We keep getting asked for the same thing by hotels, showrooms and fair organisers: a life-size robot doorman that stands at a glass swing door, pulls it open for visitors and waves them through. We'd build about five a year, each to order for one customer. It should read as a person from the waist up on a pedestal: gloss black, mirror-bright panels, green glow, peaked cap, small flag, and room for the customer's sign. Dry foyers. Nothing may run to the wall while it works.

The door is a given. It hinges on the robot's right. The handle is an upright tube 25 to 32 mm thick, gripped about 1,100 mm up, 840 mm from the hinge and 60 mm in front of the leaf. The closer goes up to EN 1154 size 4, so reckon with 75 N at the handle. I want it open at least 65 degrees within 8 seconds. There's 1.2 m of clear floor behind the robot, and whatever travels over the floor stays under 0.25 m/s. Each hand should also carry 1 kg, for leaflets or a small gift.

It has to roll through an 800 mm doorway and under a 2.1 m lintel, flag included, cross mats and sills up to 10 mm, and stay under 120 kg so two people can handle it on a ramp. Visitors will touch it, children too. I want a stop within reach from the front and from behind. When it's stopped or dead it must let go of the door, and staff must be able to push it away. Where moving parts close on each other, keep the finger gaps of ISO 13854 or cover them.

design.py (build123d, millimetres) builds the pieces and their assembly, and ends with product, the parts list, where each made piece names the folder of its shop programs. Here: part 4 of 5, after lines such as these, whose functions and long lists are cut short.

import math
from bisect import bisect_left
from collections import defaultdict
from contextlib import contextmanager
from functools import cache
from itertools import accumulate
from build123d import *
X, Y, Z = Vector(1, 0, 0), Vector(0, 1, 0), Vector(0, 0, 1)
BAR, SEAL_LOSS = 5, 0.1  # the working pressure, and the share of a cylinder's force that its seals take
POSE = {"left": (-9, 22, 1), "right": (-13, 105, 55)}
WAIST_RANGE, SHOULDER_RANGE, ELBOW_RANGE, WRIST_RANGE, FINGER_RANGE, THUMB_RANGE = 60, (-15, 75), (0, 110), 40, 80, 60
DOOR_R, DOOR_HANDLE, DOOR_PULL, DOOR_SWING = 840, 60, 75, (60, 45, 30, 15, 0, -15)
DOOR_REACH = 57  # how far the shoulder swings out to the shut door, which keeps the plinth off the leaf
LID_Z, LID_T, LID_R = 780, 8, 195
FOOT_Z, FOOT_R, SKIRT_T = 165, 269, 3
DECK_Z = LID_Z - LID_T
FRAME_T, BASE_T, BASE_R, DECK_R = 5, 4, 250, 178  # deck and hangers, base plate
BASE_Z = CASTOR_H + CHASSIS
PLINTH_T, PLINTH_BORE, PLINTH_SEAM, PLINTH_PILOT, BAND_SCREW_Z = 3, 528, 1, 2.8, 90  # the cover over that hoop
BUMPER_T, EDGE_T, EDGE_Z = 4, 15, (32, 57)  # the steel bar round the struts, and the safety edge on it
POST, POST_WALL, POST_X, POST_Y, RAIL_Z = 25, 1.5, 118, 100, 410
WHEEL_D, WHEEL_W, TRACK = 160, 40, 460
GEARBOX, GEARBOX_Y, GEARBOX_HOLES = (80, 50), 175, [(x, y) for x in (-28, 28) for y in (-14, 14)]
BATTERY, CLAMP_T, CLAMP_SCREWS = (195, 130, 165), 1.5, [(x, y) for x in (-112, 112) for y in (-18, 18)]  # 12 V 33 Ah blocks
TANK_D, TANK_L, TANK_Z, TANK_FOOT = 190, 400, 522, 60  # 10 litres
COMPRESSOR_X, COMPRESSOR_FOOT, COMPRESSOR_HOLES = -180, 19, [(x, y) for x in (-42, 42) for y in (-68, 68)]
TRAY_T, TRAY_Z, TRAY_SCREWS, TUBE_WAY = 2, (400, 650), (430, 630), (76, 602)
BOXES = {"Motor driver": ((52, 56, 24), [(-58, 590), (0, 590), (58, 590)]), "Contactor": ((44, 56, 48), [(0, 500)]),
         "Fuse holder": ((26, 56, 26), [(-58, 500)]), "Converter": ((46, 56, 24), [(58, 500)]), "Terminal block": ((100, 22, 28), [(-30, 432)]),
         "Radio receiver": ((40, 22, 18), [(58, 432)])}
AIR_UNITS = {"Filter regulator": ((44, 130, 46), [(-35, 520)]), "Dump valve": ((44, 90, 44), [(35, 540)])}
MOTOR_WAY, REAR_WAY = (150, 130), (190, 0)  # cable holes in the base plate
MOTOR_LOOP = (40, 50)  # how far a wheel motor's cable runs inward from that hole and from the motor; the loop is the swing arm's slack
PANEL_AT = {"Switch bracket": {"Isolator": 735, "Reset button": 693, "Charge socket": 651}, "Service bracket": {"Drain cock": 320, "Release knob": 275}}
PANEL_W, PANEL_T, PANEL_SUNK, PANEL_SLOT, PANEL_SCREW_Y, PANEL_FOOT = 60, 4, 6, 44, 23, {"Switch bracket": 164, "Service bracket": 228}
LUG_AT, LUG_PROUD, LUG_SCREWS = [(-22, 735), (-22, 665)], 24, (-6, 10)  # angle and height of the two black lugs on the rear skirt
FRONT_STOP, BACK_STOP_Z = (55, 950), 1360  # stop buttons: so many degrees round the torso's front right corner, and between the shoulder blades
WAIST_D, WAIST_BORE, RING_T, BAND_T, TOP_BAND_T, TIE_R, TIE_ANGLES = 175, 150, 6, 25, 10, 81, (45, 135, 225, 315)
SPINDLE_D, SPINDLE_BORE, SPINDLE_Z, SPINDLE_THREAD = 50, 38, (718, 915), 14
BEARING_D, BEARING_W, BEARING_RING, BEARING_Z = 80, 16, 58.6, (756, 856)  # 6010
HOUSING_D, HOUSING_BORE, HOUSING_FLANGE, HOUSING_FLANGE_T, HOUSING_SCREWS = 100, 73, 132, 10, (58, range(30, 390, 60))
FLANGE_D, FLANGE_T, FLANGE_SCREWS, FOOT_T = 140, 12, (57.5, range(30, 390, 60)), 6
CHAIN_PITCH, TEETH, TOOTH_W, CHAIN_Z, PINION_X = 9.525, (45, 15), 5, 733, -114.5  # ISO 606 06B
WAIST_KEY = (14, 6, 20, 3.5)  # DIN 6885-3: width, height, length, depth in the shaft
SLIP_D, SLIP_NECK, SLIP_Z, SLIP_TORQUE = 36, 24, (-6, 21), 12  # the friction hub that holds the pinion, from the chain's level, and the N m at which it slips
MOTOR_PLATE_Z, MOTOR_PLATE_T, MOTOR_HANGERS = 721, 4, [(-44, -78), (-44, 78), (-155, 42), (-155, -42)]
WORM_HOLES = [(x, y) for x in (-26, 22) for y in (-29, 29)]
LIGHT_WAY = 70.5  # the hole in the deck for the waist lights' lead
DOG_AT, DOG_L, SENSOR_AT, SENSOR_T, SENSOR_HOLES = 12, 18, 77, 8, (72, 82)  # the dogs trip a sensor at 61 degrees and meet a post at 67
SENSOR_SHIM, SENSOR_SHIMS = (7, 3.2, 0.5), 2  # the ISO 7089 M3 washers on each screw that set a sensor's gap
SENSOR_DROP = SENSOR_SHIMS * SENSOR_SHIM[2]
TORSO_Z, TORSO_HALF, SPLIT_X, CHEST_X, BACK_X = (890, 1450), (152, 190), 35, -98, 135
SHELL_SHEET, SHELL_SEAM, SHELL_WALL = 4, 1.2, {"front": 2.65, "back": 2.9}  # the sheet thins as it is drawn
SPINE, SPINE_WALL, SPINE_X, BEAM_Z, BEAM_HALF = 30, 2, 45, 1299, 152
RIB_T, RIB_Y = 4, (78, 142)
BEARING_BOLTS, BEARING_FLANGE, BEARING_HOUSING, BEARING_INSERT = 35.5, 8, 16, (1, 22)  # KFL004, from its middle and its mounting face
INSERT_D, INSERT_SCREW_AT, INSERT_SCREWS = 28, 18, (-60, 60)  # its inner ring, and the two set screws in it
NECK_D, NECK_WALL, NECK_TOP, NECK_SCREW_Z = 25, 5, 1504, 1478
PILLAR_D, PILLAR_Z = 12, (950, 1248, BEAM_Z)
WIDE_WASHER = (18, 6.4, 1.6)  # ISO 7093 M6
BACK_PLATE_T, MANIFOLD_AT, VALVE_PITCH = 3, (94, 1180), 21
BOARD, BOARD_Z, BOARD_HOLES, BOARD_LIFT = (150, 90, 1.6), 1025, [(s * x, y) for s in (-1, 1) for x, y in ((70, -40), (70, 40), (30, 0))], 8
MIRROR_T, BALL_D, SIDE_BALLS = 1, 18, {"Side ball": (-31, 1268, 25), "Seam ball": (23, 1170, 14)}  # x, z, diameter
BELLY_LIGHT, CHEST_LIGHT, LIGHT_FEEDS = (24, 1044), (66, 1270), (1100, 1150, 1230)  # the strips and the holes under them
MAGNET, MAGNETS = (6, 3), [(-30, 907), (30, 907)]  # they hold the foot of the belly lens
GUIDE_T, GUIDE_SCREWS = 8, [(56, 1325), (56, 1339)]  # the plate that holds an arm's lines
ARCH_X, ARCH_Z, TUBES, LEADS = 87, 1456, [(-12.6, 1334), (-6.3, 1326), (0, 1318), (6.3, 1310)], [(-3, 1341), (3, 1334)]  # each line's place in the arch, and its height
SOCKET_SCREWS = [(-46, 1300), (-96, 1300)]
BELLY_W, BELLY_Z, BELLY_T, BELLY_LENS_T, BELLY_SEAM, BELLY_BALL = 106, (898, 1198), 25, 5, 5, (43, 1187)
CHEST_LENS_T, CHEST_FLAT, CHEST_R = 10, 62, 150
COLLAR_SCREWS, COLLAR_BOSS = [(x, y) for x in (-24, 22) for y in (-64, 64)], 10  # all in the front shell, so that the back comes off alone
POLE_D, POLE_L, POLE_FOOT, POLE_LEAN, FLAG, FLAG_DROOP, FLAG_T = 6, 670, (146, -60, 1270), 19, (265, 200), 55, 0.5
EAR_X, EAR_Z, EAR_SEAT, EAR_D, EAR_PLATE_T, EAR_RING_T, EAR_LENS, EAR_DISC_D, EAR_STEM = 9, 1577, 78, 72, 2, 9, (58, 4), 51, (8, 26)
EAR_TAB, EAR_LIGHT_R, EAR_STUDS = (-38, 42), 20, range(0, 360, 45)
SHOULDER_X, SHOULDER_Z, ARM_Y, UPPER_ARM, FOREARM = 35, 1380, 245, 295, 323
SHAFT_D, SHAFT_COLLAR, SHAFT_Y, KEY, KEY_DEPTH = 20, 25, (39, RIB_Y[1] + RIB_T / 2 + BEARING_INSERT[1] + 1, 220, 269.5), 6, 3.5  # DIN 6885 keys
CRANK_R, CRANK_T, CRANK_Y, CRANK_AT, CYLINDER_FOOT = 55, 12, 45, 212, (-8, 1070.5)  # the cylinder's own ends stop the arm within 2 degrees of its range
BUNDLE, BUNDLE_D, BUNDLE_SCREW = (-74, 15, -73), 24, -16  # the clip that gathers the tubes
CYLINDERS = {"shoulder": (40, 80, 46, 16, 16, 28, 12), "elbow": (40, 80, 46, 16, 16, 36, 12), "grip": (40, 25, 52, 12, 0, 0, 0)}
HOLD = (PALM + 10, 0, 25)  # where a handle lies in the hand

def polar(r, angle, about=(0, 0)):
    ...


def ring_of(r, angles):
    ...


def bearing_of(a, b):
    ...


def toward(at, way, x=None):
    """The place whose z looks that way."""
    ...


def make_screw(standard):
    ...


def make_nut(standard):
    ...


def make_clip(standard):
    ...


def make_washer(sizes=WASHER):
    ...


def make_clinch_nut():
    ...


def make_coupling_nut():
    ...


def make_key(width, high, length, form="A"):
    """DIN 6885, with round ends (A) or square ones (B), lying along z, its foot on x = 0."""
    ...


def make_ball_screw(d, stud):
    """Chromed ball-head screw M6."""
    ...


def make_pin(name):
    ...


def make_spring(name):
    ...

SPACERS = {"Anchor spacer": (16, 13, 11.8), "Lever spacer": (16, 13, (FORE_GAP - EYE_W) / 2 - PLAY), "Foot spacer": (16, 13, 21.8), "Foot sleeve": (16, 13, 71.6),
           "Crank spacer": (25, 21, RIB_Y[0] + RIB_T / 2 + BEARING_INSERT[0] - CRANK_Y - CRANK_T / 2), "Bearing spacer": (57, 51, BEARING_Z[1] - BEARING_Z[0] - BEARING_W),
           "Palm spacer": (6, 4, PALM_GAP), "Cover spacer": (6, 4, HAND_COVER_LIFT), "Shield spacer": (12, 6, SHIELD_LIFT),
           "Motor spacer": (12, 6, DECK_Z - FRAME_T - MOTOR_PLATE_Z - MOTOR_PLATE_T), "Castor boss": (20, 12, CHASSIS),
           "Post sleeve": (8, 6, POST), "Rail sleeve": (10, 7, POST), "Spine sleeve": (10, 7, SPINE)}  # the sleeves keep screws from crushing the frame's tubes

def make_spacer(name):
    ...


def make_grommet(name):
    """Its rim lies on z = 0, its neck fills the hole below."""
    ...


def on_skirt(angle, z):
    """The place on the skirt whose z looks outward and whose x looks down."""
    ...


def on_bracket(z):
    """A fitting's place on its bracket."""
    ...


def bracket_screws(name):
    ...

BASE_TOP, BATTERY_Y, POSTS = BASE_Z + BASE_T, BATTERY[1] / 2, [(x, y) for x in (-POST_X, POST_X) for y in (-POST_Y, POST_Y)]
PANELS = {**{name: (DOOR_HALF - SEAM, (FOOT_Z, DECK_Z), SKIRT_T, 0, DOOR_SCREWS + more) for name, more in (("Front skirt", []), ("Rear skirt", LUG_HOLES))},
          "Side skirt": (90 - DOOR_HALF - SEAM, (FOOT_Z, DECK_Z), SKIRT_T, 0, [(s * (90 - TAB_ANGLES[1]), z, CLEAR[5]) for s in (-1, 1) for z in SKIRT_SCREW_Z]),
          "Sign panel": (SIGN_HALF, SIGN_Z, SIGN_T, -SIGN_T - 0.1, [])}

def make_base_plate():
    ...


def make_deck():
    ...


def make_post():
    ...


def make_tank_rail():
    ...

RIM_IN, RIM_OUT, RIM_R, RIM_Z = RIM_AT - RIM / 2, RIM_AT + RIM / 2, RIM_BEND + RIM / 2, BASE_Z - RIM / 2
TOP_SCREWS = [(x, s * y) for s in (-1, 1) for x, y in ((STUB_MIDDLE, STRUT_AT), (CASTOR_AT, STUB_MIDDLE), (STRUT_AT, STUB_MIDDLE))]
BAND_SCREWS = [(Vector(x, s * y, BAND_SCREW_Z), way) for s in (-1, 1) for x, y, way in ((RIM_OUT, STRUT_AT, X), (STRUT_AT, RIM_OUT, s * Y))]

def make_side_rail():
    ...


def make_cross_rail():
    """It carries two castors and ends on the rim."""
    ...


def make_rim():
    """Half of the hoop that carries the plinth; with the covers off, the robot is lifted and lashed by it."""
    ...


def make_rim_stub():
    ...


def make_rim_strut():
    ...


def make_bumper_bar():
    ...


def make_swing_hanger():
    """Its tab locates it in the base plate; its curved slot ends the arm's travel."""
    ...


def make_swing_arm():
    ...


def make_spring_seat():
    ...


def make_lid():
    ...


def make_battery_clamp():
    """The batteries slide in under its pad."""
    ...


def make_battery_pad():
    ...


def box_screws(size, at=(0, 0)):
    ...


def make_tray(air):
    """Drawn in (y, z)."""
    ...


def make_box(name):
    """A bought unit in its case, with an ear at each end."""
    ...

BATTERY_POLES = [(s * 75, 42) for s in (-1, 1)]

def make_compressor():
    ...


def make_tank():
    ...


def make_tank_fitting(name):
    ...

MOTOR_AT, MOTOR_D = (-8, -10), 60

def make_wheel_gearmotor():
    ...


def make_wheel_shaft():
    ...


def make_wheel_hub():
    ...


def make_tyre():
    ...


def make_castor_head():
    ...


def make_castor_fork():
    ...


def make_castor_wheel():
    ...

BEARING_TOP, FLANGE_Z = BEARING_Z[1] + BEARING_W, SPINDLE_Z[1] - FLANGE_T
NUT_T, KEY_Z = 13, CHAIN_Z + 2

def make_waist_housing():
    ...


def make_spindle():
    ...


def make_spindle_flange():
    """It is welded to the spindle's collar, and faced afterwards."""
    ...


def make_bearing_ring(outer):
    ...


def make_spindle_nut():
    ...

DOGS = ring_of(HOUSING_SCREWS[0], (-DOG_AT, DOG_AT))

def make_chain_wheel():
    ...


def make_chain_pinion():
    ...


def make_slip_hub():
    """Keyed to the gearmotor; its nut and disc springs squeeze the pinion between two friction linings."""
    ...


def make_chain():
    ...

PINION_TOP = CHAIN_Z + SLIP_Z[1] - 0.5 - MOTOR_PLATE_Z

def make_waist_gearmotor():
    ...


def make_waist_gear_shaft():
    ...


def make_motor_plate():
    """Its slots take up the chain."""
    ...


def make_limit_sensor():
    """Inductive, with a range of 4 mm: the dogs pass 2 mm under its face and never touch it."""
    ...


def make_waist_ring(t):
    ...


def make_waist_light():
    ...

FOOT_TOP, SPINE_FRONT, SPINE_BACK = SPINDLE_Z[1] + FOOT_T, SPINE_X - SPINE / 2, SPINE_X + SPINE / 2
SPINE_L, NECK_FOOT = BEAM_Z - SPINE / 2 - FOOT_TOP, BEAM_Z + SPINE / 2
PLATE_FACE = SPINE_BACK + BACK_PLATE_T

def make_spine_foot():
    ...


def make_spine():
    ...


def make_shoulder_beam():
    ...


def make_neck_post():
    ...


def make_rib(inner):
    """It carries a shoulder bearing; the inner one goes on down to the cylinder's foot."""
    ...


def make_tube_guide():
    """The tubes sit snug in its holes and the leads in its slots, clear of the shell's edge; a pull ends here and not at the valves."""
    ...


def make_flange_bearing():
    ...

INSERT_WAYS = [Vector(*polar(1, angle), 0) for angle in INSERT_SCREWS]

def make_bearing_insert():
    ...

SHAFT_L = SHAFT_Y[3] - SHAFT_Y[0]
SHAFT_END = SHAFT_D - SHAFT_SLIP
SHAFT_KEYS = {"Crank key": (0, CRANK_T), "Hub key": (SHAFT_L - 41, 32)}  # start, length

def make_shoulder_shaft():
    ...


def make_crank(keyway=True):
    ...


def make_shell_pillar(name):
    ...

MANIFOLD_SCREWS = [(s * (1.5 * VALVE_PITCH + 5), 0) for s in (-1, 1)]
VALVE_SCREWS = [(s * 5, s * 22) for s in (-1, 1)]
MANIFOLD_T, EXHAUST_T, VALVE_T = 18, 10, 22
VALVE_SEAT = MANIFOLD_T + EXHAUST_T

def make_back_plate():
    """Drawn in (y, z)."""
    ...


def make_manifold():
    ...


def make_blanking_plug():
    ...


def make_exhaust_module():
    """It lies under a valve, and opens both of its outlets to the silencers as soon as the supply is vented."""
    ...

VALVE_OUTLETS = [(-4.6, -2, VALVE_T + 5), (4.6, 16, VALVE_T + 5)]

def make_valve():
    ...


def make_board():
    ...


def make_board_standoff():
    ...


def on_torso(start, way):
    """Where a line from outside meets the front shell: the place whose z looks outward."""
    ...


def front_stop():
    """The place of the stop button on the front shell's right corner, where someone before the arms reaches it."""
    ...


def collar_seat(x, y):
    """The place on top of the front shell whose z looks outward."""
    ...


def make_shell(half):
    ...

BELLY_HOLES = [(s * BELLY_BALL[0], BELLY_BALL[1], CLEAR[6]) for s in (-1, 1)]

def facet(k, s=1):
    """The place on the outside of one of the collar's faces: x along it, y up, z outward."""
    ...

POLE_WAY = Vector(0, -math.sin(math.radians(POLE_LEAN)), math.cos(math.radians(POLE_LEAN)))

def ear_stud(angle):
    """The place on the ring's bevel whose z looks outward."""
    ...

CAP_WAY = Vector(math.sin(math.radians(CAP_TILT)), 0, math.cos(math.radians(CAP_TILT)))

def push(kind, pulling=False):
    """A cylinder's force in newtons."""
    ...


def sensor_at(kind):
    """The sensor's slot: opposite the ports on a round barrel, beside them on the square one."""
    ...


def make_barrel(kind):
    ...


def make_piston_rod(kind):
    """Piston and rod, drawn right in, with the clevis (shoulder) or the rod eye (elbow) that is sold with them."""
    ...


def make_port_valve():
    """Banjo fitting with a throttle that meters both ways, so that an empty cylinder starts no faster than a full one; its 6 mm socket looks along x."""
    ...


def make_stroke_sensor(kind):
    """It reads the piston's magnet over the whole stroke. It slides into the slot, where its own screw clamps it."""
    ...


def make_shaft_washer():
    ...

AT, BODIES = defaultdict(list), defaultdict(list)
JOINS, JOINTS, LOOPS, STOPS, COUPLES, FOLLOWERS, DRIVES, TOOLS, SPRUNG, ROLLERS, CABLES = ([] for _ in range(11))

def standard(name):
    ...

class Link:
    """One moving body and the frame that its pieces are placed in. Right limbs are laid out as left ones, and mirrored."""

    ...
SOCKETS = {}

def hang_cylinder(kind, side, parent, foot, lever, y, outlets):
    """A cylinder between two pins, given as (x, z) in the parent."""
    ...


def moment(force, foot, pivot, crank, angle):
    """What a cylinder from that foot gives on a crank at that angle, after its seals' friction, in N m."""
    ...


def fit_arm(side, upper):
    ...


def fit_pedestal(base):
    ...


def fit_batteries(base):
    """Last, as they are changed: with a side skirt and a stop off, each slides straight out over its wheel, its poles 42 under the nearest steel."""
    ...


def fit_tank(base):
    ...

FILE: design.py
def fit_trays(base):
    for s, tray, boxes in ((1, "Electrics tray", BOXES), (-1, "Air tray", AIR_UNITS)):
        wall = base.within(toward((s * (POST_X + POST / 2), 0, 0), s * X, s * Y))
        with wall.group(tray.lower(), Z, 160):
            sheet = wall.put(tray)
            for k in (-1, 1) if s < 0 else ():
                wall.put("Tube grommet", Pos(k * TUBE_WAY[0], TUBE_WAY[1], TRAY_T), Z, 15, [sheet], "press")
            for name, (size, places) in boxes.items():
                wall.clinch(screws := [p for at in places for p in box_screws(size, at)], sheet)
                for at in places:
                    wall.put(name, Pos(*at, TRAY_T), Z, 60)
                wall.fix("ISO7380 M4x10", [(*p, TRAY_T + 3) for p in screws], Z)
        wall.bolt("ISO7380 M5x35", [(y, z, TRAY_T) for y in (-POST_Y, POST_Y) for z in TRAY_SCREWS], Z, TRAY_T + POST)


def fit_waist(base, torso):
    under = DECK_Z - FRAME_T
    for s in (-1, 1):
        seat = base.within(Rot(0, 0, s * SENSOR_AT) * Pos(0, 0, under - SENSOR_DROP))
        for k in reversed(range(SENSOR_SHIMS)):
            seat.fix("ISO7089 M3", [(r, 0, (k + 1) * SENSOR_SHIM[2]) for r in SENSOR_HOLES], -Z)
        seat.put("Limit sensor", way=-Z, travel=20)
        seat.fix("ISO7380 M3x12", [(r, 0, -SENSOR_T) for r in SENSOR_HOLES], -Z)
    with base.group("waist cartridge", Z, 80):
        housing = base.put("Waist housing")
        for z, way in zip(BEARING_Z, (-Z, Z)):
            if way == Z:
                torso.put("Bearing spacer", Pos(0, 0, BEARING_Z[0] + BEARING_W), Z, 110)
            base.step([ring := base.lay("Waist bearing", Pos(0, 0, z)), torso.lay("Waist bearing ring", Pos(0, 0, z))], way, 30)
            JOINS.append([ring, housing, "press"])
    for angle in HOUSING_SCREWS[1]:  # the two at the sides go on into the stop posts
        at, post = polar(HOUSING_SCREWS[0], angle), angle % 180 == 90
        base.fix("ISO4762 M6x30" if post else "ISO4762 M6x16", [(*at, DECK_Z + HOUSING_FLANGE_T)], Z)
        if post:
            base.put("Coupling nut", Pos(*at, under - DOG_L) * Rot(0, 0, 90), -Z, 20)
    with base.group("spindle", Z, 220):
        spindle = torso.put("Spindle")
        torso.put("Spindle flange", Pos(0, 0, FLANGE_Z), Z, 30, [spindle], "weld")
    torso.put("Waist key", Pos(SPINDLE_D / 2 - WAIST_KEY[3], 0, KEY_Z), X, 15)
    with base.group("chain wheel", -Z, 60):
        wheel = torso.put("Chain wheel", Pos(0, 0, CHAIN_Z))
        torso.fix("ISO7380 M6x20", [(*at, CHAIN_Z) for at in DOGS], -Z)
        torso.step([torso.lay("Coupling nut", Pos(*at, CHAIN_Z + TOOTH_W)) for at in DOGS], Z, 20)
    torso.put("Spindle nut", Pos(0, 0, CHAIN_Z - NUT_T), -Z, 30)  # set to take the bearings' play, then locked by its own screw
    motor = base.within(Pos(PINION_X, 0, MOTOR_PLATE_Z))
    pinion = motor.child("waist pinion")
    with base.group("waist drive", -Z, 100, path=[[0, 0, -100], [100, 0, 0], [0, 340, 0]]):
        motor.step(pair := [motor.lay("Waist gearmotor"), pinion.lay("Waist gear shaft")])
        base.put("Motor plate", Pos(0, 0, MOTOR_PLATE_Z), Z, 50)
        motor.fix("ISO7380 M5x12", [(x, y, MOTOR_PLATE_T) for x, y in WORM_HOLES], Z)
        level = pinion.within(Pos(0, 0, CHAIN_Z - MOTOR_PLATE_Z))
        level.step([level.lay("Slip hub"), small := level.lay("Chain pinion")], Z, 35)
        pinion.put("Shaft washer", Pos(0, 0, PINION_TOP + 0.5), Z, 20)
        pinion.fix("ISO7380 M6x16", [(0, 0, PINION_TOP + 3.5)], Z)
    for x, y in MOTOR_HANGERS:
        base.put("Motor spacer", Pos(x, y, MOTOR_PLATE_Z + MOTOR_PLATE_T), -X if x < PINION_X else Y * math.copysign(1, y), 30)
    base.fix("ISO4762 M5x50", [(*at, MOTOR_PLATE_Z) for at in MOTOR_HANGERS], -Z)
    chain = base.put("Chain", Pos(0, 0, CHAIN_Z), in_place="wound")
    torso.hinge("waist", base, Z, (-WAIST_RANGE, WAIST_RANGE), (0, 0, LID_Z))
    pinion.hinge(pinion.name, base, Z)
    COUPLES.append({"follows": pinion.name, "drive": "waist", "between": [small, wheel], "belt": chain})
    # The gearmotor gives 14 N m and its worm locks itself, but the friction hub slips first: 36 N m at the waist are 147 N at a hanging hand,
    # and the torso can be turned back by hand with the power off. The door, held wide open, asks for 30. After a slip the controller finds its zero at a limit sensor.
    limit = SLIP_TORQUE * TEETH[0] / TEETH[1]
    DRIVES.append({"joint": "waist", "by": pair, "rated": limit, "peak": limit, "speed": 20})
    base.put("Lid", Pos(0, 0, DECK_Z), Z, 170)
    z = LID_Z
    for k in range(3):
        with base.group(f"light ring {k + 1}", Z, 160):
            base.put("Waist light", Pos(0, 0, z + 0.2), Z, 20, [base.put("Light ring", Pos(0, 0, z))])
        base.put("Waist band", Pos(0, 0, z + RING_T), Z, 160)
        z += RING_T + BAND_T
    base.put("Top band", Pos(0, 0, z), Z, 80)
    base.fix("ROD M4x130", [(*p, z + TOP_BAND_T + 3.5) for p in ring_of(TIE_R, TIE_ANGLES)], Z)
    base.fix("ISO4032 M4 black", [(*p, z + TOP_BAND_T) for p in ring_of(TIE_R, TIE_ANGLES)], Z)
    for p in ring_of(TIE_R, TIE_ANGLES):
        base.fix("ISO10511 M4", [(*p, under)], -Z)


def fit_torso_frame(torso):
    with torso.group("torso frame", Z, 60):  # MIG-welded, dressed flush at the sleeves, then powder-coated
        foot = torso.put("Spine foot", Pos(0, 0, SPINDLE_Z[1]))
        spine = torso.put("Spine", Pos(SPINE_X, 0, FOOT_TOP), Z, 30, [foot], "weld")
        beam = torso.put("Shoulder beam", toward((SPINE_X, -BEAM_HALF, BEAM_Z), Y, X), Z, 30, [spine], "weld")
        for z, tube in zip(PILLAR_Z, (spine, spine, beam)):
            torso.put("Spine sleeve", toward((SPINE_FRONT, 0, z), X), X, 40, [tube], "weld")
        torso.put("Neck post", Pos(SPINE_X, 0, NECK_FOOT), Z, 30, [beam], "weld")
        for rib, y in zip(("Inner rib", "Outer rib"), RIB_Y):
            for s in (-1, 1):
                torso.put(rib, Pos(0, s * y, 0), s * Y, 100, [beam], "weld")
    torso.fix("ISO4762 M8x16", [(*p, FOOT_TOP) for p in ring_of(*FLANGE_SCREWS)], Z)


def fit_shoulder(side):
    """Bearings, shaft, crank and cylinder; returns the upper arm's link and the shaft's frame in it."""
    torso, angle = Link("torso", side=side), POSE[side][0]
    upper = torso.child(f"{side} upper arm", Pos(SHOULDER_X, -ARM_Y, SHOULDER_Z) * Rot(0, angle, 0))
    along = lambda y: toward((0, ARM_Y - y, 0), -Y, X)
    inserts = []
    for y in RIB_Y:
        seat = torso.within(toward((SHOULDER_X, -y - RIB_T / 2, SHOULDER_Z), -Y, Z))
        insert = upper.within(along(y + RIB_T / 2 + BEARING_INSERT[0]))
        seat.step([seat.lay("Flange bearing"), insert.lay("Bearing insert")], X, 120)
        seat.bolt("ISO7380 M8x25", [(s * BEARING_BOLTS, 0, BEARING_FLANGE) for s in (-1, 1)], Z, BEARING_FLANGE + RIB_T)
        inserts.append(insert)
    torso.put("Tube guide", Pos(0, -RIB_Y[1] - (RIB_T + GUIDE_T) / 2, 0), X, 60)
    torso.bolt("ISO7380 M4x20", [(x, -RIB_Y[1] - RIB_T / 2 - GUIDE_T, z) for x, z in GUIDE_SCREWS], -Y, GUIDE_T + RIB_T)
    shaft = upper.within(along(SHAFT_Y[0]))
    upper.put("Crank spacer", along(CRANK_Y + CRANK_T / 2), Y, 35)
    shaft.put("Shoulder shaft", Location(), Z, 150)
    for name, (start, _) in SHAFT_KEYS.items():
        shaft.put(name, Pos(SHAFT_D / 2 - KEY_DEPTH, 0, start), X, 15)
    upper.put("Crank", Pos(0, ARM_Y - CRANK_Y, 0), Y, 16)
    shaft.put("Shaft washer", Pos(0, 0, -3), -Z, 10)
    shaft.fix("ISO7380 M6x16", [(0, 0, -3)], -Z)
    for insert in inserts:  # the shaft has slid in by hand and found its line; now it is locked
        for way in INSERT_WAYS:
            insert.fix("ISO4026 M5x5", [way * (SHAFT_END / 2 + 5) + Z * INSERT_SCREW_AT], way)
    tip = polar(CRANK_R, CRANK_AT - angle, (SHOULDER_X, SHOULDER_Z))
    with torso.group(f"{side} shoulder cylinder", -X, 120):
        pair, clevis = hang_cylinder("shoulder", side, torso, CYLINDER_FOOT, tip, -CRANK_Y, (Z, Z))
    clevis.pin("Crank pin", (0, 0, 0), Y)
    clevis.loop(upper, (0, 0, 0), Y)
    upper.hinge(f"{side} shoulder", torso, Y, [a - angle for a in SHOULDER_RANGE])
    lifts = [moment(push("shoulder"), CYLINDER_FOOT, (SHOULDER_X, SHOULDER_Z), CRANK_R, CRANK_AT - a) for a in SHOULDER_RANGE]
    # Rated lifting, right back; fully raised it gives 22.9 N m, where arm and payload ask for 22.
    # With the door drawn in, the rod side gives 18.2 N m, where 75 N ask for 16.9. It is held as the elbow is.
    DRIVES.append({"joint": f"{side} shoulder", "by": pair, "rated": min(lifts), "peak": round(push("shoulder") * (1 - SEAL_LOSS) * CRANK_R / 1000, 1), "speed": 30})
    return upper, shaft


def fit_torso_inside(torso):
    x, z = CYLINDER_FOOT
    torso.step([torso.lay("Foot sleeve", toward((x, -SPACERS["Foot sleeve"][2] / 2, z), Y)),
                *(torso.lay("Foot spacer", toward((x, s * (RIB_Y[0] - RIB_T / 2), z), -s * Y)) for s in (-1, 1))], -Z - X, 60)
    torso.pin("Foot pin", (x, 0, z), -Y)
    back = torso.within(toward((SPINE_BACK, 0, 0), X, Y))
    with back.group("valve plate", Z, 100):
        sheet = back.put("Back plate")
        for s in (-1, 1):
            bank = back.within(Pos(s * MANIFOLD_AT[0], MANIFOLD_AT[1], BACK_PLATE_T))
            bank.within(Pos(0, 0, -BACK_PLATE_T)).clinch(MANIFOLD_SCREWS, sheet)
            manifold = bank.put("Manifold", travel=30)
            if s < 0:  # the end of the supply line
                bank.put("Blanking plug", toward((-36, -44, 9), -Y), -Y, 20, [manifold], "press")
            bank.fix("ISO7380 M4x25", [(*p, MANIFOLD_T) for p in MANIFOLD_SCREWS], Z)
            bank.step([bank.lay("Exhaust module", Pos(k * VALVE_PITCH, 0, MANIFOLD_T)) for k in (-1, 0, 1)], Z, 40)
            bank.step([bank.lay("Grip valve" if k == s else "Arm valve", Pos(k * VALVE_PITCH, 0, VALVE_SEAT)) for k in (-1, 0, 1)], Z, 40)
            bank.fix("ISO4762 M3x40", [(k * VALVE_PITCH + u, v, VALVE_SEAT + VALVE_T) for k in (-1, 0, 1) for u, v in VALVE_SCREWS], Z)
        shelf = back.within(Pos(0, BOARD_Z, BACK_PLATE_T))
        shelf.step([shelf.lay("Board standoff", Pos(*p, 0)) for p in BOARD_HOLES], Z, 15)
        shelf.put("Controller board", Pos(0, 0, BOARD_LIFT), Z, 40)
        shelf.fix("ISO7380 M3x6", [(*p, BOARD_LIFT + BOARD[2]) for p in BOARD_HOLES], Z)
    torso.step([torso.lay("Front pillar", toward((SPINE_FRONT, 0, z), -X)) for z in PILLAR_Z], -X, 100)
    torso.fix("ROD M6x60", [(PLATE_FACE + 13.5, 0, z) for z in PILLAR_Z[:2]], X)
    torso.fix("ISO4762 M6x40", [(SPINE_BACK, 0, PILLAR_Z[2])], X)
    torso.step([torso.lay("Back pillar", toward((PLATE_FACE, 0, z), X)) for z in PILLAR_Z[:2]], X, 60)


def fit_fitting(seat, name, grip):
    """A 22 mm panel fitting: its head from outside, its block and ring nut from inside."""
    seat.put(name, travel=30)
    seat.put(f"{name} block", Pos(0, 0, -grip), -Z, 30)


def fit_torso_skin(torso):
    front = torso.within(toward((CHEST_X, 0, 0), -X, -Y))
    with torso.group("front shell", -X, 220):
        shell = torso.put("Front shell")
        for s in (-1, 1):
            for name, (x, z, _) in SIDE_BALLS.items():
                seat = torso.within(on_torso((x, s * 300, z), -s * Y))
                seat.put(name, travel=20)
                seat.fix("ISO10511 M6", [(0, 0, -SHELL_WALL["front"] - 0.2)], -Z)
            for name, (y, z) in (("Chest light", CHEST_LIGHT), ("Belly light", BELLY_LIGHT)):
                front.put(name, Pos(s * y, z, 0), Z, 20, [shell])
        fit_fitting(torso.within(front_stop()), "Stop button", PANEL_T)
        frame = front.put("Belly frame", travel=30, on=[shell])
        keepers = [front.put(standard("MAGNET 6x3"), Pos(*at, BELLY_T - MAGNET[1]), Z, 10, [frame]) for at in MAGNETS]
    front.put("Wide washer", Pos(0, PILLAR_Z[0], 0), Z, 35)
    front.fix("ISO7380 M6x16", [(0, PILLAR_Z[0], WIDE_WASHER[2])], Z)
    with front.group("belly", Z, 30):
        lens = front.put("Belly lens", Pos(0, 0, BELLY_T))
        magnets = [front.put(standard("MAGNET 6x3"), Pos(*at, BELLY_T), -Z, 10, [lens]) for at in MAGNETS]
        for name in ("Lower belly plate", "Middle belly plate", "Upper belly plate"):
            front.put(name, Pos(0, 0, BELLY_T + BELLY_LENS_T), Z, 20, [lens])
    JOINS.extend([*pair, "magnet"] for pair in zip(magnets, keepers))
    front.step([front.lay("Chest ball", Pos(y, z, BELLY_T + BELLY_LENS_T + MIRROR_T)) for y, z, _ in BELLY_HOLES], Z, 35)
    with front.group("chest", Z, 60):
        lens = front.put("Chest lens")
        for name in ("Left chest plate", "Right chest plate", "Sternum plate", "Chest wedge"):
            front.put(name, Pos(0, 0, CHEST_LENS_T), Z, 60, [lens])
    front.step([front.lay("Chest ball", Pos(0, z, CHEST_LENS_T + MIRROR_T)) for z in PILLAR_Z[1:]], Z, 35)
    collar = torso.put("Collar", travel=100)
    for at in COLLAR_SCREWS:
        torso.within(collar_seat(*at)).washered("ISO7380 M4x20", (0, 0, COLLAR_BOSS), Z, COLLAR_BOSS + SHELL_WALL["front"])
    torso.within(facet(0)).put("Throat plate", travel=30, on=[collar])
    for s in (-1, 1):
        torso.within(facet(2, s)).put("Collar plate", Pos(0, 0, MIRROR_T / 2) * toward((0, 0, 0), Y, -s * X), Z, 20, [collar])
        torso.within(facet(3, s)).put("Left wing" if s < 0 else "Right wing", toward((0, 0, 0), Y, Z), Y, 120, [collar])
    with torso.group("head", Z, 160):
        head = torso.put("Head")
        for side in POSE:
            cheek_side = Link("torso", Pos(EAR_X, -EAR_SEAT, EAR_Z), side)
            JOINS.append([*cheek_side.fix("INSERT M8x12", [(0, 0, 0)], -Y), head, "press"])  # set in hot
            back = cheek_side.put("Ear plate", Pos(0, -EAR_PLATE_T / 2, 0), -Y, 20)
            ear = cheek_side.within(toward((0, -EAR_PLATE_T, 0), -Y, X))
            cheek_side.fix("TAPPING 3.5x13", [(EAR_TAB[0], -EAR_PLATE_T, EAR_TAB[1])], -Y)
            ear.put("Ear light", travel=20, on=[back])
            with ear.group(f"{side} ear ring", Z, 20):
                ring = ear.put("Ear ring")
                for angle in EAR_STUDS:
                    ear.within(ear_stud(angle)).fix("ISO7380 M3x4", [(0, 0, 0)], Z)
            JOINS.append([ring, back, "glue"])
            ear.put("Ear lens", Pos(0, 0, EAR_RING_T), Z, 20)
            ear.put("Ear disc", Pos(0, 0, EAR_RING_T + EAR_LENS[1]), Z, 35)
    torso.fix("ISO7380 M5x20", [(70, 0, NECK_SCREW_Z)], X, 60)
    torso.put("Cap", way=CAP_WAY, travel=140, on=[head], how="rests")  # its strap grips the head too
    with torso.group("back shell", X, 200):  # last of the covers: two screws open the way to the valves and the board
        torso.put("Back shell")
        socket = torso.put("Pole socket", way=X, travel=30)
        for y, z in SOCKET_SCREWS:
            torso.washered("ISO7380 M4x14", (BACK_X + 4, y, z), X, 4 + SHELL_WALL["back"])
        fit_fitting(torso.within(toward((BACK_X, 0, BACK_STOP_Z), X, -Z)), "Stop button", SKIRT_T)
    torso.step([torso.lay("Wide washer", toward((BACK_X, 0, z), X)) for z in PILLAR_Z[:2]], X, 20)
    torso.fix("ISO7380 M6x16 black", [(BACK_X + WIDE_WASHER[2], 0, z) for z in PILLAR_Z[:2]], X)
    staff = torso.within(toward(POLE_FOOT, POLE_WAY, X))
    with staff.group("flag", Z, 90):
        pole = staff.put("Flag pole", on=[socket])
        staff.put("Flag", Pos(0, 0, POLE_L - FLAG[1] - 10), Z, 230, [pole])


def fit_brackets(base):
    """The fittings stay on the frame with their lines, so that the rear skirt comes off alone."""
    for name, face, way in (("Switch bracket", DECK_Z - FRAME_T, -Z), ("Service bracket", BASE_TOP, Z)):
        with base.group(name.lower(), X, 120):
            base.put(name)
            for fitting, z in PANEL_AT[name].items():
                fit_fitting(base.within(on_bracket(z)), fitting, PANEL_T)
        for x, y in bracket_screws(name):
            base.fix("ISO7380 M5x8", [Vector(x, y, face) + way * PANEL_T], way, 25, path=[list(way * 25), [0, math.copysign(30, y), 0], [150, 0, 0]])

def fit_skirt(base):
    for k, angle in enumerate((0, 180), 1):
        end = base.within(Rot(0, 0, angle))
        end.put("Plinth band", way=X, travel=360)
        for at, way in BAND_SCREWS:
            end.fix("TAPPING 3.5x13 black", [at + way * SKIRT_T], way)
        end.put("Plinth top", Pos(0, 0, BASE_Z), X, 360)
        end.fix("TAPPING 3.5x13 black", [(*at, BASE_Z + PLINTH_T) for at in TOP_SCREWS], Z)
        end.put("Safety edge", way=X, travel=360, on=[f"Bumper bar-{k}"])
    for angle, name in ((90, "Side skirt"), (270, "Side skirt"), (0, "Rear skirt"), (180, "Front skirt")):
        side = base.within(Rot(0, 0, angle))
        with side.group(f"skirt {angle}", X, 120):
            panel = side.put(name)
            if name == "Front skirt":
                side.put("Sign panel", way=X, travel=40, on=[panel])
            for at in LUG_AT if name == "Rear skirt" else ():
                seat = side.within(on_skirt(*at))
                seat.put("Skirt lug", travel=20)
                seat.fix("TAPPING 3.5x13 black", [(x, 0, -SKIRT_T - 0.03) for x in LUG_SCREWS], -Z)
        for turn, z, _ in PANELS[name][4][:4]:
            side.within(on_skirt(turn, z)).fix("ISO7380 M5x10 black", [(0, 0, 0)], Z)


def fit_robot():
    """Screws and nuts without a nylon ring get medium threadlocker, except in or on plastics."""
    base, torso = Link("pedestal"), Link("torso")
    fit_pedestal(base)
    fit_waist(base, torso)
    fit_tank(base)
    fit_trays(base)
    fit_brackets(base)
    fit_torso_frame(torso)
    shoulders = {side: fit_shoulder(side) for side in POSE}
    fit_torso_inside(torso)
    fit_torso_skin(torso)
    fit_batteries(base)
    fit_skirt(base)
    arms = {}
    for side, (upper, shaft) in shoulders.items():
        with upper.group(f"{side} arm", -Y, 120):
            arms[side] = upper, fit_arm(side, upper)
        shaft.put("Shaft washer", Pos(0, 0, SHAFT_L + 0.5), Z, 20)
        shaft.fix("ISO7380 M6x16", [(0, 0, SHAFT_L + 3.5)], Z)
    lay_air(base, torso)
    lay_wiring(base, torso)
    for side, (upper, fore) in arms.items():
        lay_side(side, upper, fore)


# ---------------------------------------------------------------- tubes and cables; inside the covers, except over the shoulders and along the arms
BLUE, RED, BLACK, GREY = "#2f5be0 plastic", "red plastic", "black plastic", "grey plastic"
# The board's connectors on its left half: y from its middle, z from its middle
PLUGS = {"valve": [(-21, 37), (-38, 37), (-55, 37)], "sensor": [(-68, -16), (-68, 0), (-68, 16)], "light": [(-52, -37), (-6, 37)], "trunk": (0, -35)}
BOARD_FACE = PLATE_FACE + BOARD_LIFT + BOARD[2]


def cable(d, finish, *runs, r=8):
    """Each run is a link and the corners on it, rounded to r diameters where there is room; from run to run it hangs free."""
    through = []
    for link, *corners in runs:
        points = [Vector(link.point(p)) for p in corners]
        legs = [b - a for a, b in zip(points, points[1:])]
        tans = [0, *(math.tan(math.radians(a.get_angle(b) / 2)) for a, b in zip(legs, legs[1:])), 0]
        room = [leg.length / max(a + b, 1e-6) for leg, a, b in zip(legs, tans, tans[1:])]
        cuts = [0, *(min(r * d, a, b) * t for a, b, t in zip(room, room[1:], tans[1:])), 0]
        ways = [leg.normalized() for leg in legs]
        for k, way in enumerate(ways):
            stations = [(points[k] + way * cuts[k], way), (points[k + 1] - way * cuts[k + 1], way)]
            if tans[k] > 0.7:  # the middle of a sharp bend
                stations.insert(0, (points[k] + (way - ways[k - 1]).normalized() * cuts[k] * math.tan(math.atan(tans[k]) / 2), (way + ways[k - 1]).normalized()))
            for p, heading in stations:
                if not through or (p - Vector(through[-1][1])).length > 1:
                    through.append([link.name, [round(v, 2) for v in p], [round(v, 4) for v in heading]])
    CABLES.append({"d": d, "finish": finish, "through": through})


def twin(link, *corners):
    """A light's red and black lead, side by side."""
    for colour, s in ((RED, 0.55), (BLACK, -0.55)):
        points = [Vector(p) + Vector(s, s, s) for p in corners]
        for end, near in ((0, 1), (-1, -2)):  # both end level, on their pads
            way = (Vector(corners[near]) - Vector(corners[end])).normalized()
            points[end] -= way * way.dot(Vector(s, s, s))
        cable(1.4, colour, (link, *points), r=16)


def block(name, s, down=0):
    """Two points that lead into the side of a fitting's block."""
    seat = front_stop() if name == "Stop button" else next(on_bracket(at[name]) for at in PANEL_AT.values() if name in at)
    return [(seat * Pos(down, s * y, -26)).position for y in (42, 15)]


def lay_air(base, torso):
    """Compressor, check valve, tank, regulator, dump valve, spindle, manifolds: 8 mm tube, but for the hot first run."""
    top, x, (y, z) = TANK_Z + TANK_D / 2 + 8, -POST_X - POST / 2 - TRAY_T - 23, TUBE_WAY
    # The leader hose: PTFE in stainless braid, 230 C, with screwed ends. The check valve vents it when the compressor stops.
    cable(10, "steel", (base, (COMPRESSOR_X, 55, BASE_TOP + 154), (COMPRESSOR_X, 55, 370), (-145, 135, 440), (-140, 135, 600), (-90, 135, top + 22), (-55, 110, top + 22), (-22, 110, top + 22)))
    cable(8, BLUE, (base, (-22, 55, top + 12), (-52, 55, top + 12), (-100, y, z), (x - 12, y, z), (x - 6, y + 28, 532), (x, 57, 532)))
    cable(8, BLUE, (base, (x, 13, 532), (x, -13, 532)))
    socket = lambda y: [(PLATE_FACE + 9, y, MANIFOLD_AT[1] - under) for under in (70, 32)]
    cable(8, BLUE, (base, (x, -57, 532), (x - 6, -y - 28, 532), (x - 12, -y, z), (-100, -y, z), (-50, -10, 625), (0, 11, 640), (0, 11, SPINDLE_Z[0] - 8)),
          (torso, (0, 11, FOOT_TOP + 4), (0, 11, 985), (20, MANIFOLD_AT[0] + 36, 1035), (PLATE_FACE + 9, MANIFOLD_AT[0] + 36, 1060), socket(MANIFOLD_AT[0] + 36)[1]))
    cable(8, BLUE, (torso, *socket(MANIFOLD_AT[0] - 36)[::-1], *socket(36 - MANIFOLD_AT[0])), r=3.2)
    low = TANK_Z - TANK_D / 2 - 20
    cable(8, BLUE, (base, (22, 0, low), (55, 0, low), (120, 46, 368), *block("Drain cock", 1)))  # the condensate runs down to the cock on the service bracket


def lay_wiring(base, torso):
    x, pole = POST_X + POST / 2 + TRAY_T + 10, BASE_TOP + BATTERY[2] + 8
    (u, v), wire = (BATTERY_POLES[1][0], BATTERY_Y + BATTERY_POLES[1][1]), lambda d, finish, *corners: cable(d, finish, (base, *corners))
    wire(5, RED, (-u, v, pole), (-u, v, pole + 8), (-u, v, 366), (-u, -v, 366), (-u, -v, pole + 8), (-u, -v, pole))  # the batteries in series
    wire(5, RED, (u, -v, pole), (u, -v, pole + 8), (u, -v, 366), (85, -66, 368), (152, -66, 372), (152, -94, 410), (x + 4, -94, 500), (x + 4, -71, 500))  # plus to the fuse
    wire(5, RED, (x + 4, -58, 528), (x + 4, -58, 550), (170, -80, 560), (164, -58, 690), *block("Isolator", -1))  # fuse to isolator
    wire(5, RED, *block("Isolator", 1)[::-1], (174, 58, 690), (194, 54, 600), (198, 22, 470), (194, 10, 432), (x + 18, 10, 432))  # isolator to terminals
    wire(5, BLACK, (u, v, pole), (u, v, pole + 8), (u, v, 366), (80, 60, 362), (95, 10, 362), (x + 4, 10, 362), (x + 4, 10, 421))  # minus to terminals
    wire(5, RED, (x + 4, -12, 443), (x + 4, -12, 472))  # terminals to contactor
    wire(5, RED, (x + 4, -12, 528), (x + 4, -12, 562))  # contactor to drivers
    wire(5, RED, (x + 22, -22, 515), (x + 22, -41, 515), (x + 22, -41, 484), (x + 4, -46, 462), (x + 4, -46, 443))  # and to the switched terminals
    wire(5, BLACK, (x + 4, -34, 443), (x + 4, -34, 530), (x + 4, -38, 545), (x + 4, -38, 562))  # the drivers' return
    wire(3, GREY, (x - 4, -40, 443), (x - 4, -40, 530), (x - 4, -44, 545), (x - 4, -44, 562))  # and their RS-485 pair
    for s in (-1, 1):
        for d, z, colour in ((5, 575, RED), (5, 585, BLACK), (3, 593, GREY)):  # from driver to driver
            wire(d, colour, (x - 2, s * 26, z), (x - 2, s * 32, z))
        lead = DECK_Z - FRAME_T - SENSOR_DROP - SENSOR_T / 2
        limit = [(*polar(r, s * SENSOR_AT), z) for r, z in ((88, lead), (104, lead), (104, 712))]
        wire(3, GREY, *limit, (x - 2, s * 6, 675), (x - 2, s * 6, 618))
        drive, way, face = SOCKETS["drive", s], (MOTOR_WAY[0], s * (MOTOR_WAY[1] - 5)), MOTOR_AT[0] - MOTOR_D / 2
        cable(7, GREY, (base, (x - 2, s * 84, 600), (x - 2, way[1], 600), (*way, 380), (*way, WHEEL_D / 2), (way[0], way[1] - s * MOTOR_LOOP[0], WHEEL_D / 2)),
              (drive, (90, face - MOTOR_LOOP[1], MOTOR_AT[1]), (90, face, MOTOR_AT[1])))  # wheel motor, brake and encoder
        down = [(REAR_WAY[0], s * 5, z) for z in (205, 100)]
        cable(5, BLACK, (base, *block("Release knob", s)[::-1], *down, (60, s * 40, 100)), (drive, (0, -70, s * 22), (0, -GEARBOX[1] / 2, s * 22)))  # Bowden cable to the freewheel clutch
        edge, way = s * (RIM_OUT + BUMPER_T), REAR_WAY[0] + s * 6
        wire(4, GREY, (edge, 0, sum(EDGE_Z) / 2), (edge - s * 30, 0, sum(EDGE_Z) / 2), (edge - s * 50, 0, 120), (way, 0, 120), (way, 0, 185), (x + 4, s * 3 - 20, 240), (x + 4, s * 3 - 20, 421))  # safety edge, two cores
    wire(7, GREY, (x - 2, 18, 618), (x - 2, 18, 705), (40, 80, 680), (PINION_X + 100, 90, 687), (PINION_X + 58, 90, 687))  # waist motor and encoder
    cable(4, GREY, (base, (x, 78, 432), (x + 6, 100, 432), (166, 96, 600), (150, 90, 676), (11, 0, 676), (11, 0, SPINDLE_Z[0] - 8)),  # the radio's stop relay to the front stop button
          (torso, (11, 0, FOOT_TOP + 4), (11, 0, 940), (-30, 60, 945), *block("Stop button", -1)))
    cable(4, GREY, (torso, *block("Stop button", 1)[::-1], (109, 95, 958), (109, 20, 1000), (109, 20, 1300), (109, 45, 1325), (109, 45, BACK_STOP_Z), (109, 15, BACK_STOP_Z)))  # and on to the back's
    wire(4, GREY, *block("Reset button", 1)[::-1], (182, 44, 620), (176, 44, 560), (168, 44, 512), (168, 22, 512))  # reset button, two cores across the contactor's holding contact
    wire(3, GREY, (x + 8, 45, 432), (172, 45, 432), (172, 40, 490), (172, 22, 490))  # on to the contactor's coil
    wire(3, GREY, (x, 38, 432), (x, 20, 432))  # the radio's own data core, and the stop circuit's feed
    wire(4, GREY, (x + 18, -3, 432), (204, -3, 432), (204, 58, 465), (190, 58, 500), (x + 14, 58, 500))  # terminals to the converter and back
    wire(3, GREY, (x - 2, 72, 472), (x - 2, 72, 443))  # 12 V to the radio
    twin(base, (x - 2, 72, 528), (x - 2, 72, 546), (172, 72, 546), (160, 66, 680), (110, 0, 752), (LIGHT_WAY, 0, 752), (LIGHT_WAY, 0, LID_Z - 8), (LIGHT_WAY + 1.8, 0, LID_Z + 3))  # and to the waist lights
    for z in (LID_Z + RING_T, LID_Z + 2 * RING_T + BAND_T):
        twin(base, (0, WAIST_BORE / 2 - 1.3, z - 0.2), (0, WAIST_BORE / 2 - 1.3, z + BAND_T + 0.2))
    wire(6, GREY, (x + 18, -18, 432), (214, -18, 432), (210, -14, 510), (168, -22, 610), (152, -26, 634), (150, -26, 664), (110, -26, 664), (45, -55, 653), (13, -55, 653))  # switched terminals to the pressure switch
    wire(6, GREY, (-13, -55, 653), (-45, -55, 653), (-85, -136, 635), (-142, -136, 590), (-150, -136, 330), (COMPRESSOR_X, -40, 300), (COMPRESSOR_X, -40, BASE_TOP + 82))  # and on to the compressor
    wire(4, GREY, (x + 18, -50, 432), (186, -50, 432), (176, -50, 610), (150, -56, 628), (142, -60, 660), (60, -78, 660), (-155, -78, 660), (-155, -35, 620), (-155, -35, 585))  # the dump valve: switched plus, and its return through the board
    wire(3, RED, *block("Charge socket", -1, -7)[::-1], (186, -56, 600), (186, -58, 510), (x + 16, -58, 510))  # charging plus, to its own fuse on the batteries' side of the isolator
    wire(5, GREY, *block("Charge socket", -1, 7)[::-1], (196, -36, 560), (198, -32, 432), (x + 18, -32, 432))  # charging minus and the inhibit contact to terminals
    z = BOARD_Z + PLUGS["trunk"][1]
    cable(8, GREY, (base, (x + 18, -68, 432), (195, -68, 432), (182, -68, 595), (156, -84, 634), (146, -85, 684), (0, -11, 684), (0, -11, SPINDLE_Z[0] - 8)),  # the trunk, through the spindle
          (torso, (0, -11, FOOT_TOP + 4), (0, -11, 975), (20, -100, 968), (108, -100, 968), (108, 0, z), (BOARD_FACE, 0, z)))


def lay_side(side, upper, fore):
    """What serves one side of the torso and its arm."""
    torso, x = Link("torso", side=side), PLATE_FACE + VALVE_SEAT + VALVE_OUTLETS[0][2]
    plug = lambda kind, k, out: [(BOARD_FACE + s * out, PLUGS[kind][k][0], BOARD_Z + PLUGS[kind][k][1]) for s in (0, 1)]
    valve_y = lambda k: (1 - k) * VALVE_PITCH - MANIFOLD_AT[0]
    outlet = lambda k, j, z: [(x, valve_y(k) + VALVE_OUTLETS[j][0] * torso.flip, high) for high in (MANIFOLD_AT[1] + VALVE_OUTLETS[j][1], z)]
    port = lambda kind, k: (SOCKETS[side, kind, k], (2, 0, 0), (0, 0, 0))
    sensor = lambda kind, lead=25: (SOCKETS[side, kind, "sensor"], (0, 0, -lead), (0, 0, 0))

    def arch(n, y, z):
        """Through the guide, out of the shell's notch and over the shoulder, n outside the bundle's middle. The arch is the arm's slack."""
        return (ARCH_X + n, -122, z), (ARCH_X + n, y - ARM_Y, z), (ARCH_X + n, y - ARM_Y, ARCH_Z + n), (18 - 0.45 * n, y - ARM_Y, ARCH_Z + n), (2 - 0.8 * n, y - ARM_Y, ARCH_Z - 20 + 0.6 * n)

    def front(n, y, under=15):
        """Down through the clip, in which the lines slide as the elbow bends."""
        return (BUNDLE[0] - n, y, BUNDLE[2] + 40), (BUNDLE[0] - n, y, BUNDLE[2] - under)

    for k in range(len(CYLINDERS)):
        start, out = plug("valve", k, 28)
        cable(3, GREY, (torso, start, out, (out[0], valve_y(k), 1080), (out[0], valve_y(k), MANIFOLD_AT[1] - 60)))
    cable(6, BLUE, (torso, *outlet(0, 0, 1268), (48, -28, 1268), (44, -28, 1185)), port("shoulder", 0))
    cable(6, BLUE, (torso, *outlet(0, 1, 1276), (28, -CRANK_Y, 1276), (28, -CRANK_Y, 1246)), port("shoulder", 1))
    rise = lambda k, j, y: [*outlet(k, j, 1262), (ARCH_X + (line := TUBES[2 * k + j - 2])[0], outlet(k, j, 0)[1][1], line[1]), (ARCH_X + line[0], -RIB_Y[1], line[1]), *arch(line[0], y, line[1])[1:]]
    cable(6, BLUE, (torso, *rise(1, 0, 27)), port("elbow", 0), r=10)
    cable(6, BLUE, (torso, *rise(1, 1, 12)), (upper, *front(TUBES[1][0], 20, 4)), port("elbow", 1), r=10)
    cable(6, BLUE, (torso, *rise(2, 0, 12)), (upper, *front(TUBES[2][0], 12), (-56, 30, -156), (-40, 47, -204), (54, 47, -236), (56, 22, -268)), port("grip", 0), r=10)  # the spring chamber breathes through it
    cable(6, BLUE, (torso, *rise(2, 1, 12)), (upper, *front(TUBES[3][0], 12), (-62, 30, -160), (-46, 47, -212), (58, 47, -248), (54, 10, -284)),
          (fore, (46, -18, -24), (46, -26, -60), (36, 0, -86), (36, 0, -96)), port("grip", 1), r=10)
    cable(3, BLUE, (torso, *plug("sensor", 2, 44), (117, -30, 1075), (117, -30, 1290), (108, -90, LEADS[0][1]), *arch(LEADS[0][0], 17, LEADS[0][1])[:-1]),
          (upper, (-55, -29.5, 30), (-55, -29.5, 6), (-41, -29, -12), (-40.5, -29, -23)), sensor("elbow", 1.5), r=20)
    cable(3, BLUE, (torso, *plug("sensor", 1, 50), (123, -34, 1070), (123, -34, 1286), (112, -96, LEADS[1][1]), *arch(LEADS[1][0], 17, LEADS[1][1])), (upper, *front(LEADS[1][0], 17), (-60, 38, -156), (-44, 53, -208), (62, 53, -241), (62, 18, -276)),
          (fore, (34, -12, -18), (sensor_at("grip")[0], -sensor_at("grip")[1], -42)), sensor("grip", 4), r=20)
    cable(3, GREY, (torso, *plug("sensor", 0, 20), (92, -112, 1005), (-10, -105, 1015), (-34, -CRANK_Y, 1030), (-34, -CRANK_Y, 1055)), sensor("shoulder"))
    feeds = [(-y, z) for y, z in zip((BELLY_LIGHT[0], BELLY_LIGHT[0], CHEST_LIGHT[0]), LIGHT_FEEDS)]
    twin(torso, *plug("light", 0, 20), (92, -110, 990), (-20, -105, 995), (-70, -40, 1020), (-70, *feeds[0]), (CHEST_X, *feeds[0]))
    twin(torso, (CHEST_X, *feeds[1]), (-75, *feeds[1]), (-75, *feeds[2]), (CHEST_X, *feeds[2]))
    ear = EAR_Z + EAR_LIGHT_R
    twin(torso, *plug("light", 1, 16), (88, -11, 1120), (80, -20, 1340), (17, -20, 1345), (17, -7, 1420), (EAR_X + 8, -7, ear), (EAR_X, -45, ear), (EAR_X, -EAR_SEAT - EAR_PLATE_T, ear))


def made(folder, material, finish=None, **words):
    return {"folder": folder, "material": material, **({"finish": finish} if finish else {}), **words}


def bought(name, finish, grams, **words):
    return {"bought": name, "finish": finish, "grams": grams, **words}


def scenes(*steps):
    state = dict.fromkeys(["roll", "waist", *(f"{side} {joint}" for side in POSE for joint in ("shoulder", "elbow", "grip"))], 0)
    return [{"move": (state := {**state, **moves}), "seconds": seconds} for seconds, moves in steps]


def at_door(angle):
    """The moves that keep the right hand on the handle, at one height, with the door turned so far from the pose."""
    shoulder, elbow, _ = POSE["right"]
    reach, side = FOREARM + HOLD[0], ARM_Y - HOLD[2]
    ahead = lambda upper, fore: polar(UPPER_ARM, upper)[1] + polar(reach, fore)[1] - SHOULDER_X
    drop = polar(UPPER_ARM, shoulder)[0] + polar(reach, shoulder + elbow)[0]
    upper = shoulder + DOOR_REACH * abs(angle) / DOOR_SWING[0]
    fore = math.degrees(math.acos((drop - polar(UPPER_ARM, upper)[0]) / reach))
    hinge = (-ahead(shoulder, shoulder + elbow) - DOOR_HANDLE, side + DOOR_R)
    x, y = polar(math.hypot(DOOR_R, DOOR_HANDLE), bearing_of((0, 0), (DOOR_HANDLE, -DOOR_R)) - angle, hinge)
    left = math.sqrt(ahead(upper, fore) ** 2 + side ** 2 - y ** 2)
    moves = {"roll": -x - left, "waist": bearing_of((0, 0), (ahead(upper, fore), side)) - bearing_of((0, 0), (left, y)), "right shoulder": upper - shoulder, "right elbow": fore - upper - elbow}
    return {name: round(value, 1) + 0 for name, value in moves.items()}


def copies(name, piece):
    return [place * piece for place in AT[name]]


if __name__ == "__main__":
    fit_robot()
    assembly = Compound(children=[
        *copies("Base plate", make_base_plate()),  # Base plate
        *copies("Side rail", make_side_rail()),  # Side rail
        *copies("Cross rail", make_cross_rail()),  # Cross rail
        *copies("Castor boss", make_spacer("Castor boss")),  # Castor boss
        *copies("Rim", make_rim()),  # Rim
        *copies("Rim stub", make_rim_stub()),  # Rim stub
        *copies("Rim strut", make_rim_strut()),  # Rim strut
        *copies("Bumper bar", make_bumper_bar()),  # Bumper bar
        *copies("Swing hanger", make_swing_hanger()),  # Swing hanger
        *copies("Post", make_post()),  # Post
        *copies("Post sleeve", make_spacer("Post sleeve")),  # Post sleeve
        *copies("Tank rail", make_tank_rail()),  # Tank rail
        *copies("Rail sleeve", make_spacer("Rail sleeve")),  # Rail sleeve
        *copies("Deck", make_deck()),  # Deck
        *copies("Lead grommet", make_grommet("Lead grommet")),  # Lead grommet
        *copies("Cable grommet", make_grommet("Cable grommet")),  # Cable grommet
        *copies("Spring seat", make_spring_seat()),  # Spring seat
        *copies("Button screw M5x12", make_screw("ISO7380 M5x12")),  # Button screw M5x12
        *copies("Swing arm", make_swing_arm()),  # Swing arm
        *copies("Wheel gearmotor", make_wheel_gearmotor()),  # Wheel gearmotor
        *copies("Wheel shaft", make_wheel_shaft()),  # Wheel shaft
        *copies("Button screw M6x16", make_screw("ISO7380 M6x16")),  # Button screw M6x16
        *copies("Wheel hub", make_wheel_hub()),  # Wheel hub
        *copies("Tyre", make_tyre()),  # Tyre
        *copies("Shaft washer", make_shaft_washer()),  # Shaft washer
        *copies("Wheel spring", make_spring("Wheel spring")),  # Wheel spring
        *copies("Swing pin", make_pin("Swing pin")),  # Swing pin
        *copies("Clip 8", make_clip("DIN6799 8")),  # Clip 8
        *copies("Castor head", make_castor_head()),  # Castor head
        *copies("Castor fork", make_castor_fork()),  # Castor fork
        *copies("Castor wheel", make_castor_wheel()),  # Castor wheel
        *copies("Battery clamp", make_battery_clamp()),  # Battery clamp
        *copies("Battery pad", make_battery_pad()),  # Battery pad
        *copies("Button screw M5x8", make_screw("ISO7380 M5x8")),  # Button screw M5x8
        *copies("Compressor", make_compressor()),  # Compressor
        *copies("Cap screw M5x25", make_screw("ISO4762 M5x25")),  # Cap screw M5x25
        *copies("Washer M3", make_washer(SENSOR_SHIM)),  # Washer M3
        *copies("Limit sensor", make_limit_sensor()),  # Limit sensor
        *copies("Button screw M3x12", make_screw("ISO7380 M3x12")),  # Button screw M3x12
        *copies("Button screw M3x14", make_screw("ISO7380 M3x14")),  # Button screw M3x14
        *copies("Waist housing", make_waist_housing()),  # Waist housing
        *copies("Waist bearing", make_bearing_ring(True)),  # Waist bearing
        *copies("Waist bearing ring", make_bearing_ring(False)),  # Waist bearing ring
        *copies("Bearing spacer", make_spacer("Bearing spacer")),  # Bearing spacer
        *copies("Cap screw M6x16", make_screw("ISO4762 M6x16")),  # Cap screw M6x16
        *copies("Cap screw M6x30", make_screw("ISO4762 M6x30")),  # Cap screw M6x30
        *copies("Coupling nut", make_coupling_nut()),  # Coupling nut
        *copies("Spindle", make_spindle()),  # Spindle
        *copies("Spindle flange", make_spindle_flange()),  # Spindle flange
        *copies("Waist key", make_key(*WAIST_KEY[:3])),  # Waist key
        *copies("Chain wheel", make_chain_wheel()),  # Chain wheel
        *copies("Button screw M6x20", make_screw("ISO7380 M6x20")),  # Button screw M6x20
        *copies("Spindle nut", make_spindle_nut()),  # Spindle nut
        *copies("Waist gearmotor", make_waist_gearmotor()),  # Waist gearmotor
        *copies("Waist gear shaft", make_waist_gear_shaft()),  # Waist gear shaft
        *copies("Motor plate", make_motor_plate()),  # Motor plate
        *copies("Slip hub", make_slip_hub()),  # Slip hub
        *copies("Chain pinion", make_chain_pinion()),  # Chain pinion
        *copies("Motor spacer", make_spacer("Motor spacer")),  # Motor spacer
        *copies("Cap screw M5x50", make_screw("ISO4762 M5x50")),  # Cap screw M5x50
        *copies("Chain", make_chain()),  # Chain
        *copies("Lid", make_lid()),  # Lid
        *copies("Light ring", make_waist_ring(RING_T)),  # Light ring
        *copies("Waist light", make_waist_light()),  # Waist light
        *copies("Waist band", make_waist_ring(BAND_T)),  # Waist band
        *copies("Top band", make_waist_ring(TOP_BAND_T)),  # Top band
        *copies("Stud M4x130", make_screw("ROD M4x130")),  # Stud M4x130
        *copies("Nut M4 black", make_nut("ISO4032 M4")),  # Nut M4 black
        *copies("Lock nut M4", make_nut("ISO10511 M4")),  # Lock nut M4
        *copies("Tank", make_tank()),  # Tank
        *copies("Relief valve", make_tank_fitting("Relief valve")),  # Relief valve
        *copies("Pressure switch", make_tank_fitting("Pressure switch")),  # Pressure switch
        *copies("Check valve", make_tank_fitting("Check valve")),  # Check valve
        *copies("Tank outlet", make_tank_fitting("Tank outlet")),  # Tank outlet
        *copies("Drain elbow", make_tank_fitting("Drain elbow")),  # Drain elbow
        *copies("Cap screw M6x35", make_screw("ISO4762 M6x35")),  # Cap screw M6x35
        *copies("Electrics tray", make_tray(False)),  # Electrics tray
        *copies("Clinch nut M4", make_clinch_nut()),  # Clinch nut M4
        *copies("Motor driver", make_box("Motor driver")),  # Motor driver
        *copies("Button screw M4x10", make_screw("ISO7380 M4x10")),  # Button screw M4x10
        *copies("Contactor", make_box("Contactor")),  # Contactor
        *copies("Fuse holder", make_box("Fuse holder")),  # Fuse holder
        *copies("Converter", make_box("Converter")),  # Converter
        *copies("Terminal block", make_box("Terminal block")),  # Terminal block
        *copies("Radio receiver", make_box("Radio receiver")),  # Radio receiver
        *copies("Button screw M5x35", make_screw("ISO7380 M5x35")),  # Button screw M5x35
        *copies("Lock nut M5", make_nut("ISO10511 M5")),  # Lock nut M5
        *copies("Air tray", make_tray(True)),  # Air tray
        *copies("Tube grommet", make_grommet("Tube grommet")),  # Tube grommet
        *copies("Filter regulator", make_box("Filter regulator")),  # Filter regulator
        *copies("Dump valve", make_box("Dump valve")),  # Dump valve
        *copies("Spine foot", make_spine_foot()),  # Spine foot
        *copies("Spine", make_spine()),  # Spine
        *copies("Shoulder beam", make_shoulder_beam()),  # Shoulder beam
        *copies("Spine sleeve", make_spacer("Spine sleeve")),  # Spine sleeve
        *copies("Neck post", make_neck_post()),  # Neck post
        *copies("Inner rib", make_rib(True)),  # Inner rib
        *copies("Outer rib", make_rib(False)),  # Outer rib
        *copies("Cap screw M8x16", make_screw("ISO4762 M8x16")),  # Cap screw M8x16
        *copies("Flange bearing", make_flange_bearing()),  # Flange bearing
        *copies("Bearing insert", make_bearing_insert()),  # Bearing insert
        *copies("Button screw M8x25", make_screw("ISO7380 M8x25")),  # Button screw M8x25
        *copies("Lock nut M8", make_nut("ISO10511 M8")),  # Lock nut M8
        *copies("Tube guide", make_tube_guide()),  # Tube guide
        *copies("Button screw M4x20", make_screw("ISO7380 M4x20")),  # Button screw M4x20
        *copies("Crank spacer", make_spacer("Crank spacer")),  # Crank spacer
        *copies("Shoulder shaft", make_shoulder_shaft()),  # Shoulder shaft
        *copies("Crank key", make_key(KEY, KEY, SHAFT_KEYS["Crank key"][1], "B")),  # Crank key
        *copies("Hub key", make_key(KEY, KEY, SHAFT_KEYS["Hub key"][1], "A")),  # Hub key
        *copies("Crank", make_crank()),  # Crank
        *copies("Set screw M5x5", make_screw("ISO4026 M5x5")),  # Set screw M5x5
        *copies("Shoulder cylinder", make_barrel("shoulder")),  # Shoulder cylinder
        *copies("Shoulder piston", make_piston_rod("shoulder")),  # Shoulder piston
        *copies("Throttle", make_port_valve()),  # Throttle
        *copies("Arm sensor", make_stroke_sensor("shoulder")),  # Arm sensor
        *copies("Crank pin", make_pin("Crank pin")),  # Crank pin
        *copies("Clip 10", make_clip("DIN6799 10")),  # Clip 10
        *copies("Foot sleeve", make_spacer("Foot sleeve")),  # Foot sleeve
        *copies("Foot spacer", make_spacer("Foot spacer")),  # Foot spacer
        *copies("Foot pin", make_pin("Foot pin")),  # Foot pin
        *copies("Back plate", make_back_plate()),  # Back plate
        *copies("Manifold", make_manifold()),  # Manifold
        *copies("Blanking plug", make_blanking_plug()),  # Blanking plug
        *copies("Button screw M4x25", make_screw("ISO7380 M4x25")),  # Button screw M4x25
        *copies("Exhaust module", make_exhaust_module()),  # Exhaust module
        *copies("Grip valve", make_valve()),  # Grip valve
        *copies("Arm valve", make_valve()),  # Arm valve
        *copies("Cap screw M3x40", make_screw("ISO4762 M3x40")),  # Cap screw M3x40
        *copies("Board standoff", make_board_standoff()),  # Board standoff
        *copies("Controller board", make_board()),  # Controller board
        *copies("Button screw M3x6", make_screw("ISO7380 M3x6")),  # Button screw M3x6
        *copies("Front pillar", make_shell_pillar("Front pillar")),  # Front pillar
        *copies("Stud M6x60", make_screw("ROD M6x60")),  # Stud M6x60
        *copies("Cap screw M6x40", make_screw("ISO4762 M6x40")),  # Cap screw M6x40
        *copies("Back pillar", make_shell_pillar("Back pillar")),  # Back pillar
        *copies("Front shell", make_shell("front")),  # Front shell
        *copies("Side ball", make_ball_screw(SIDE_BALLS["Side ball"][2], 12)),  # Side ball
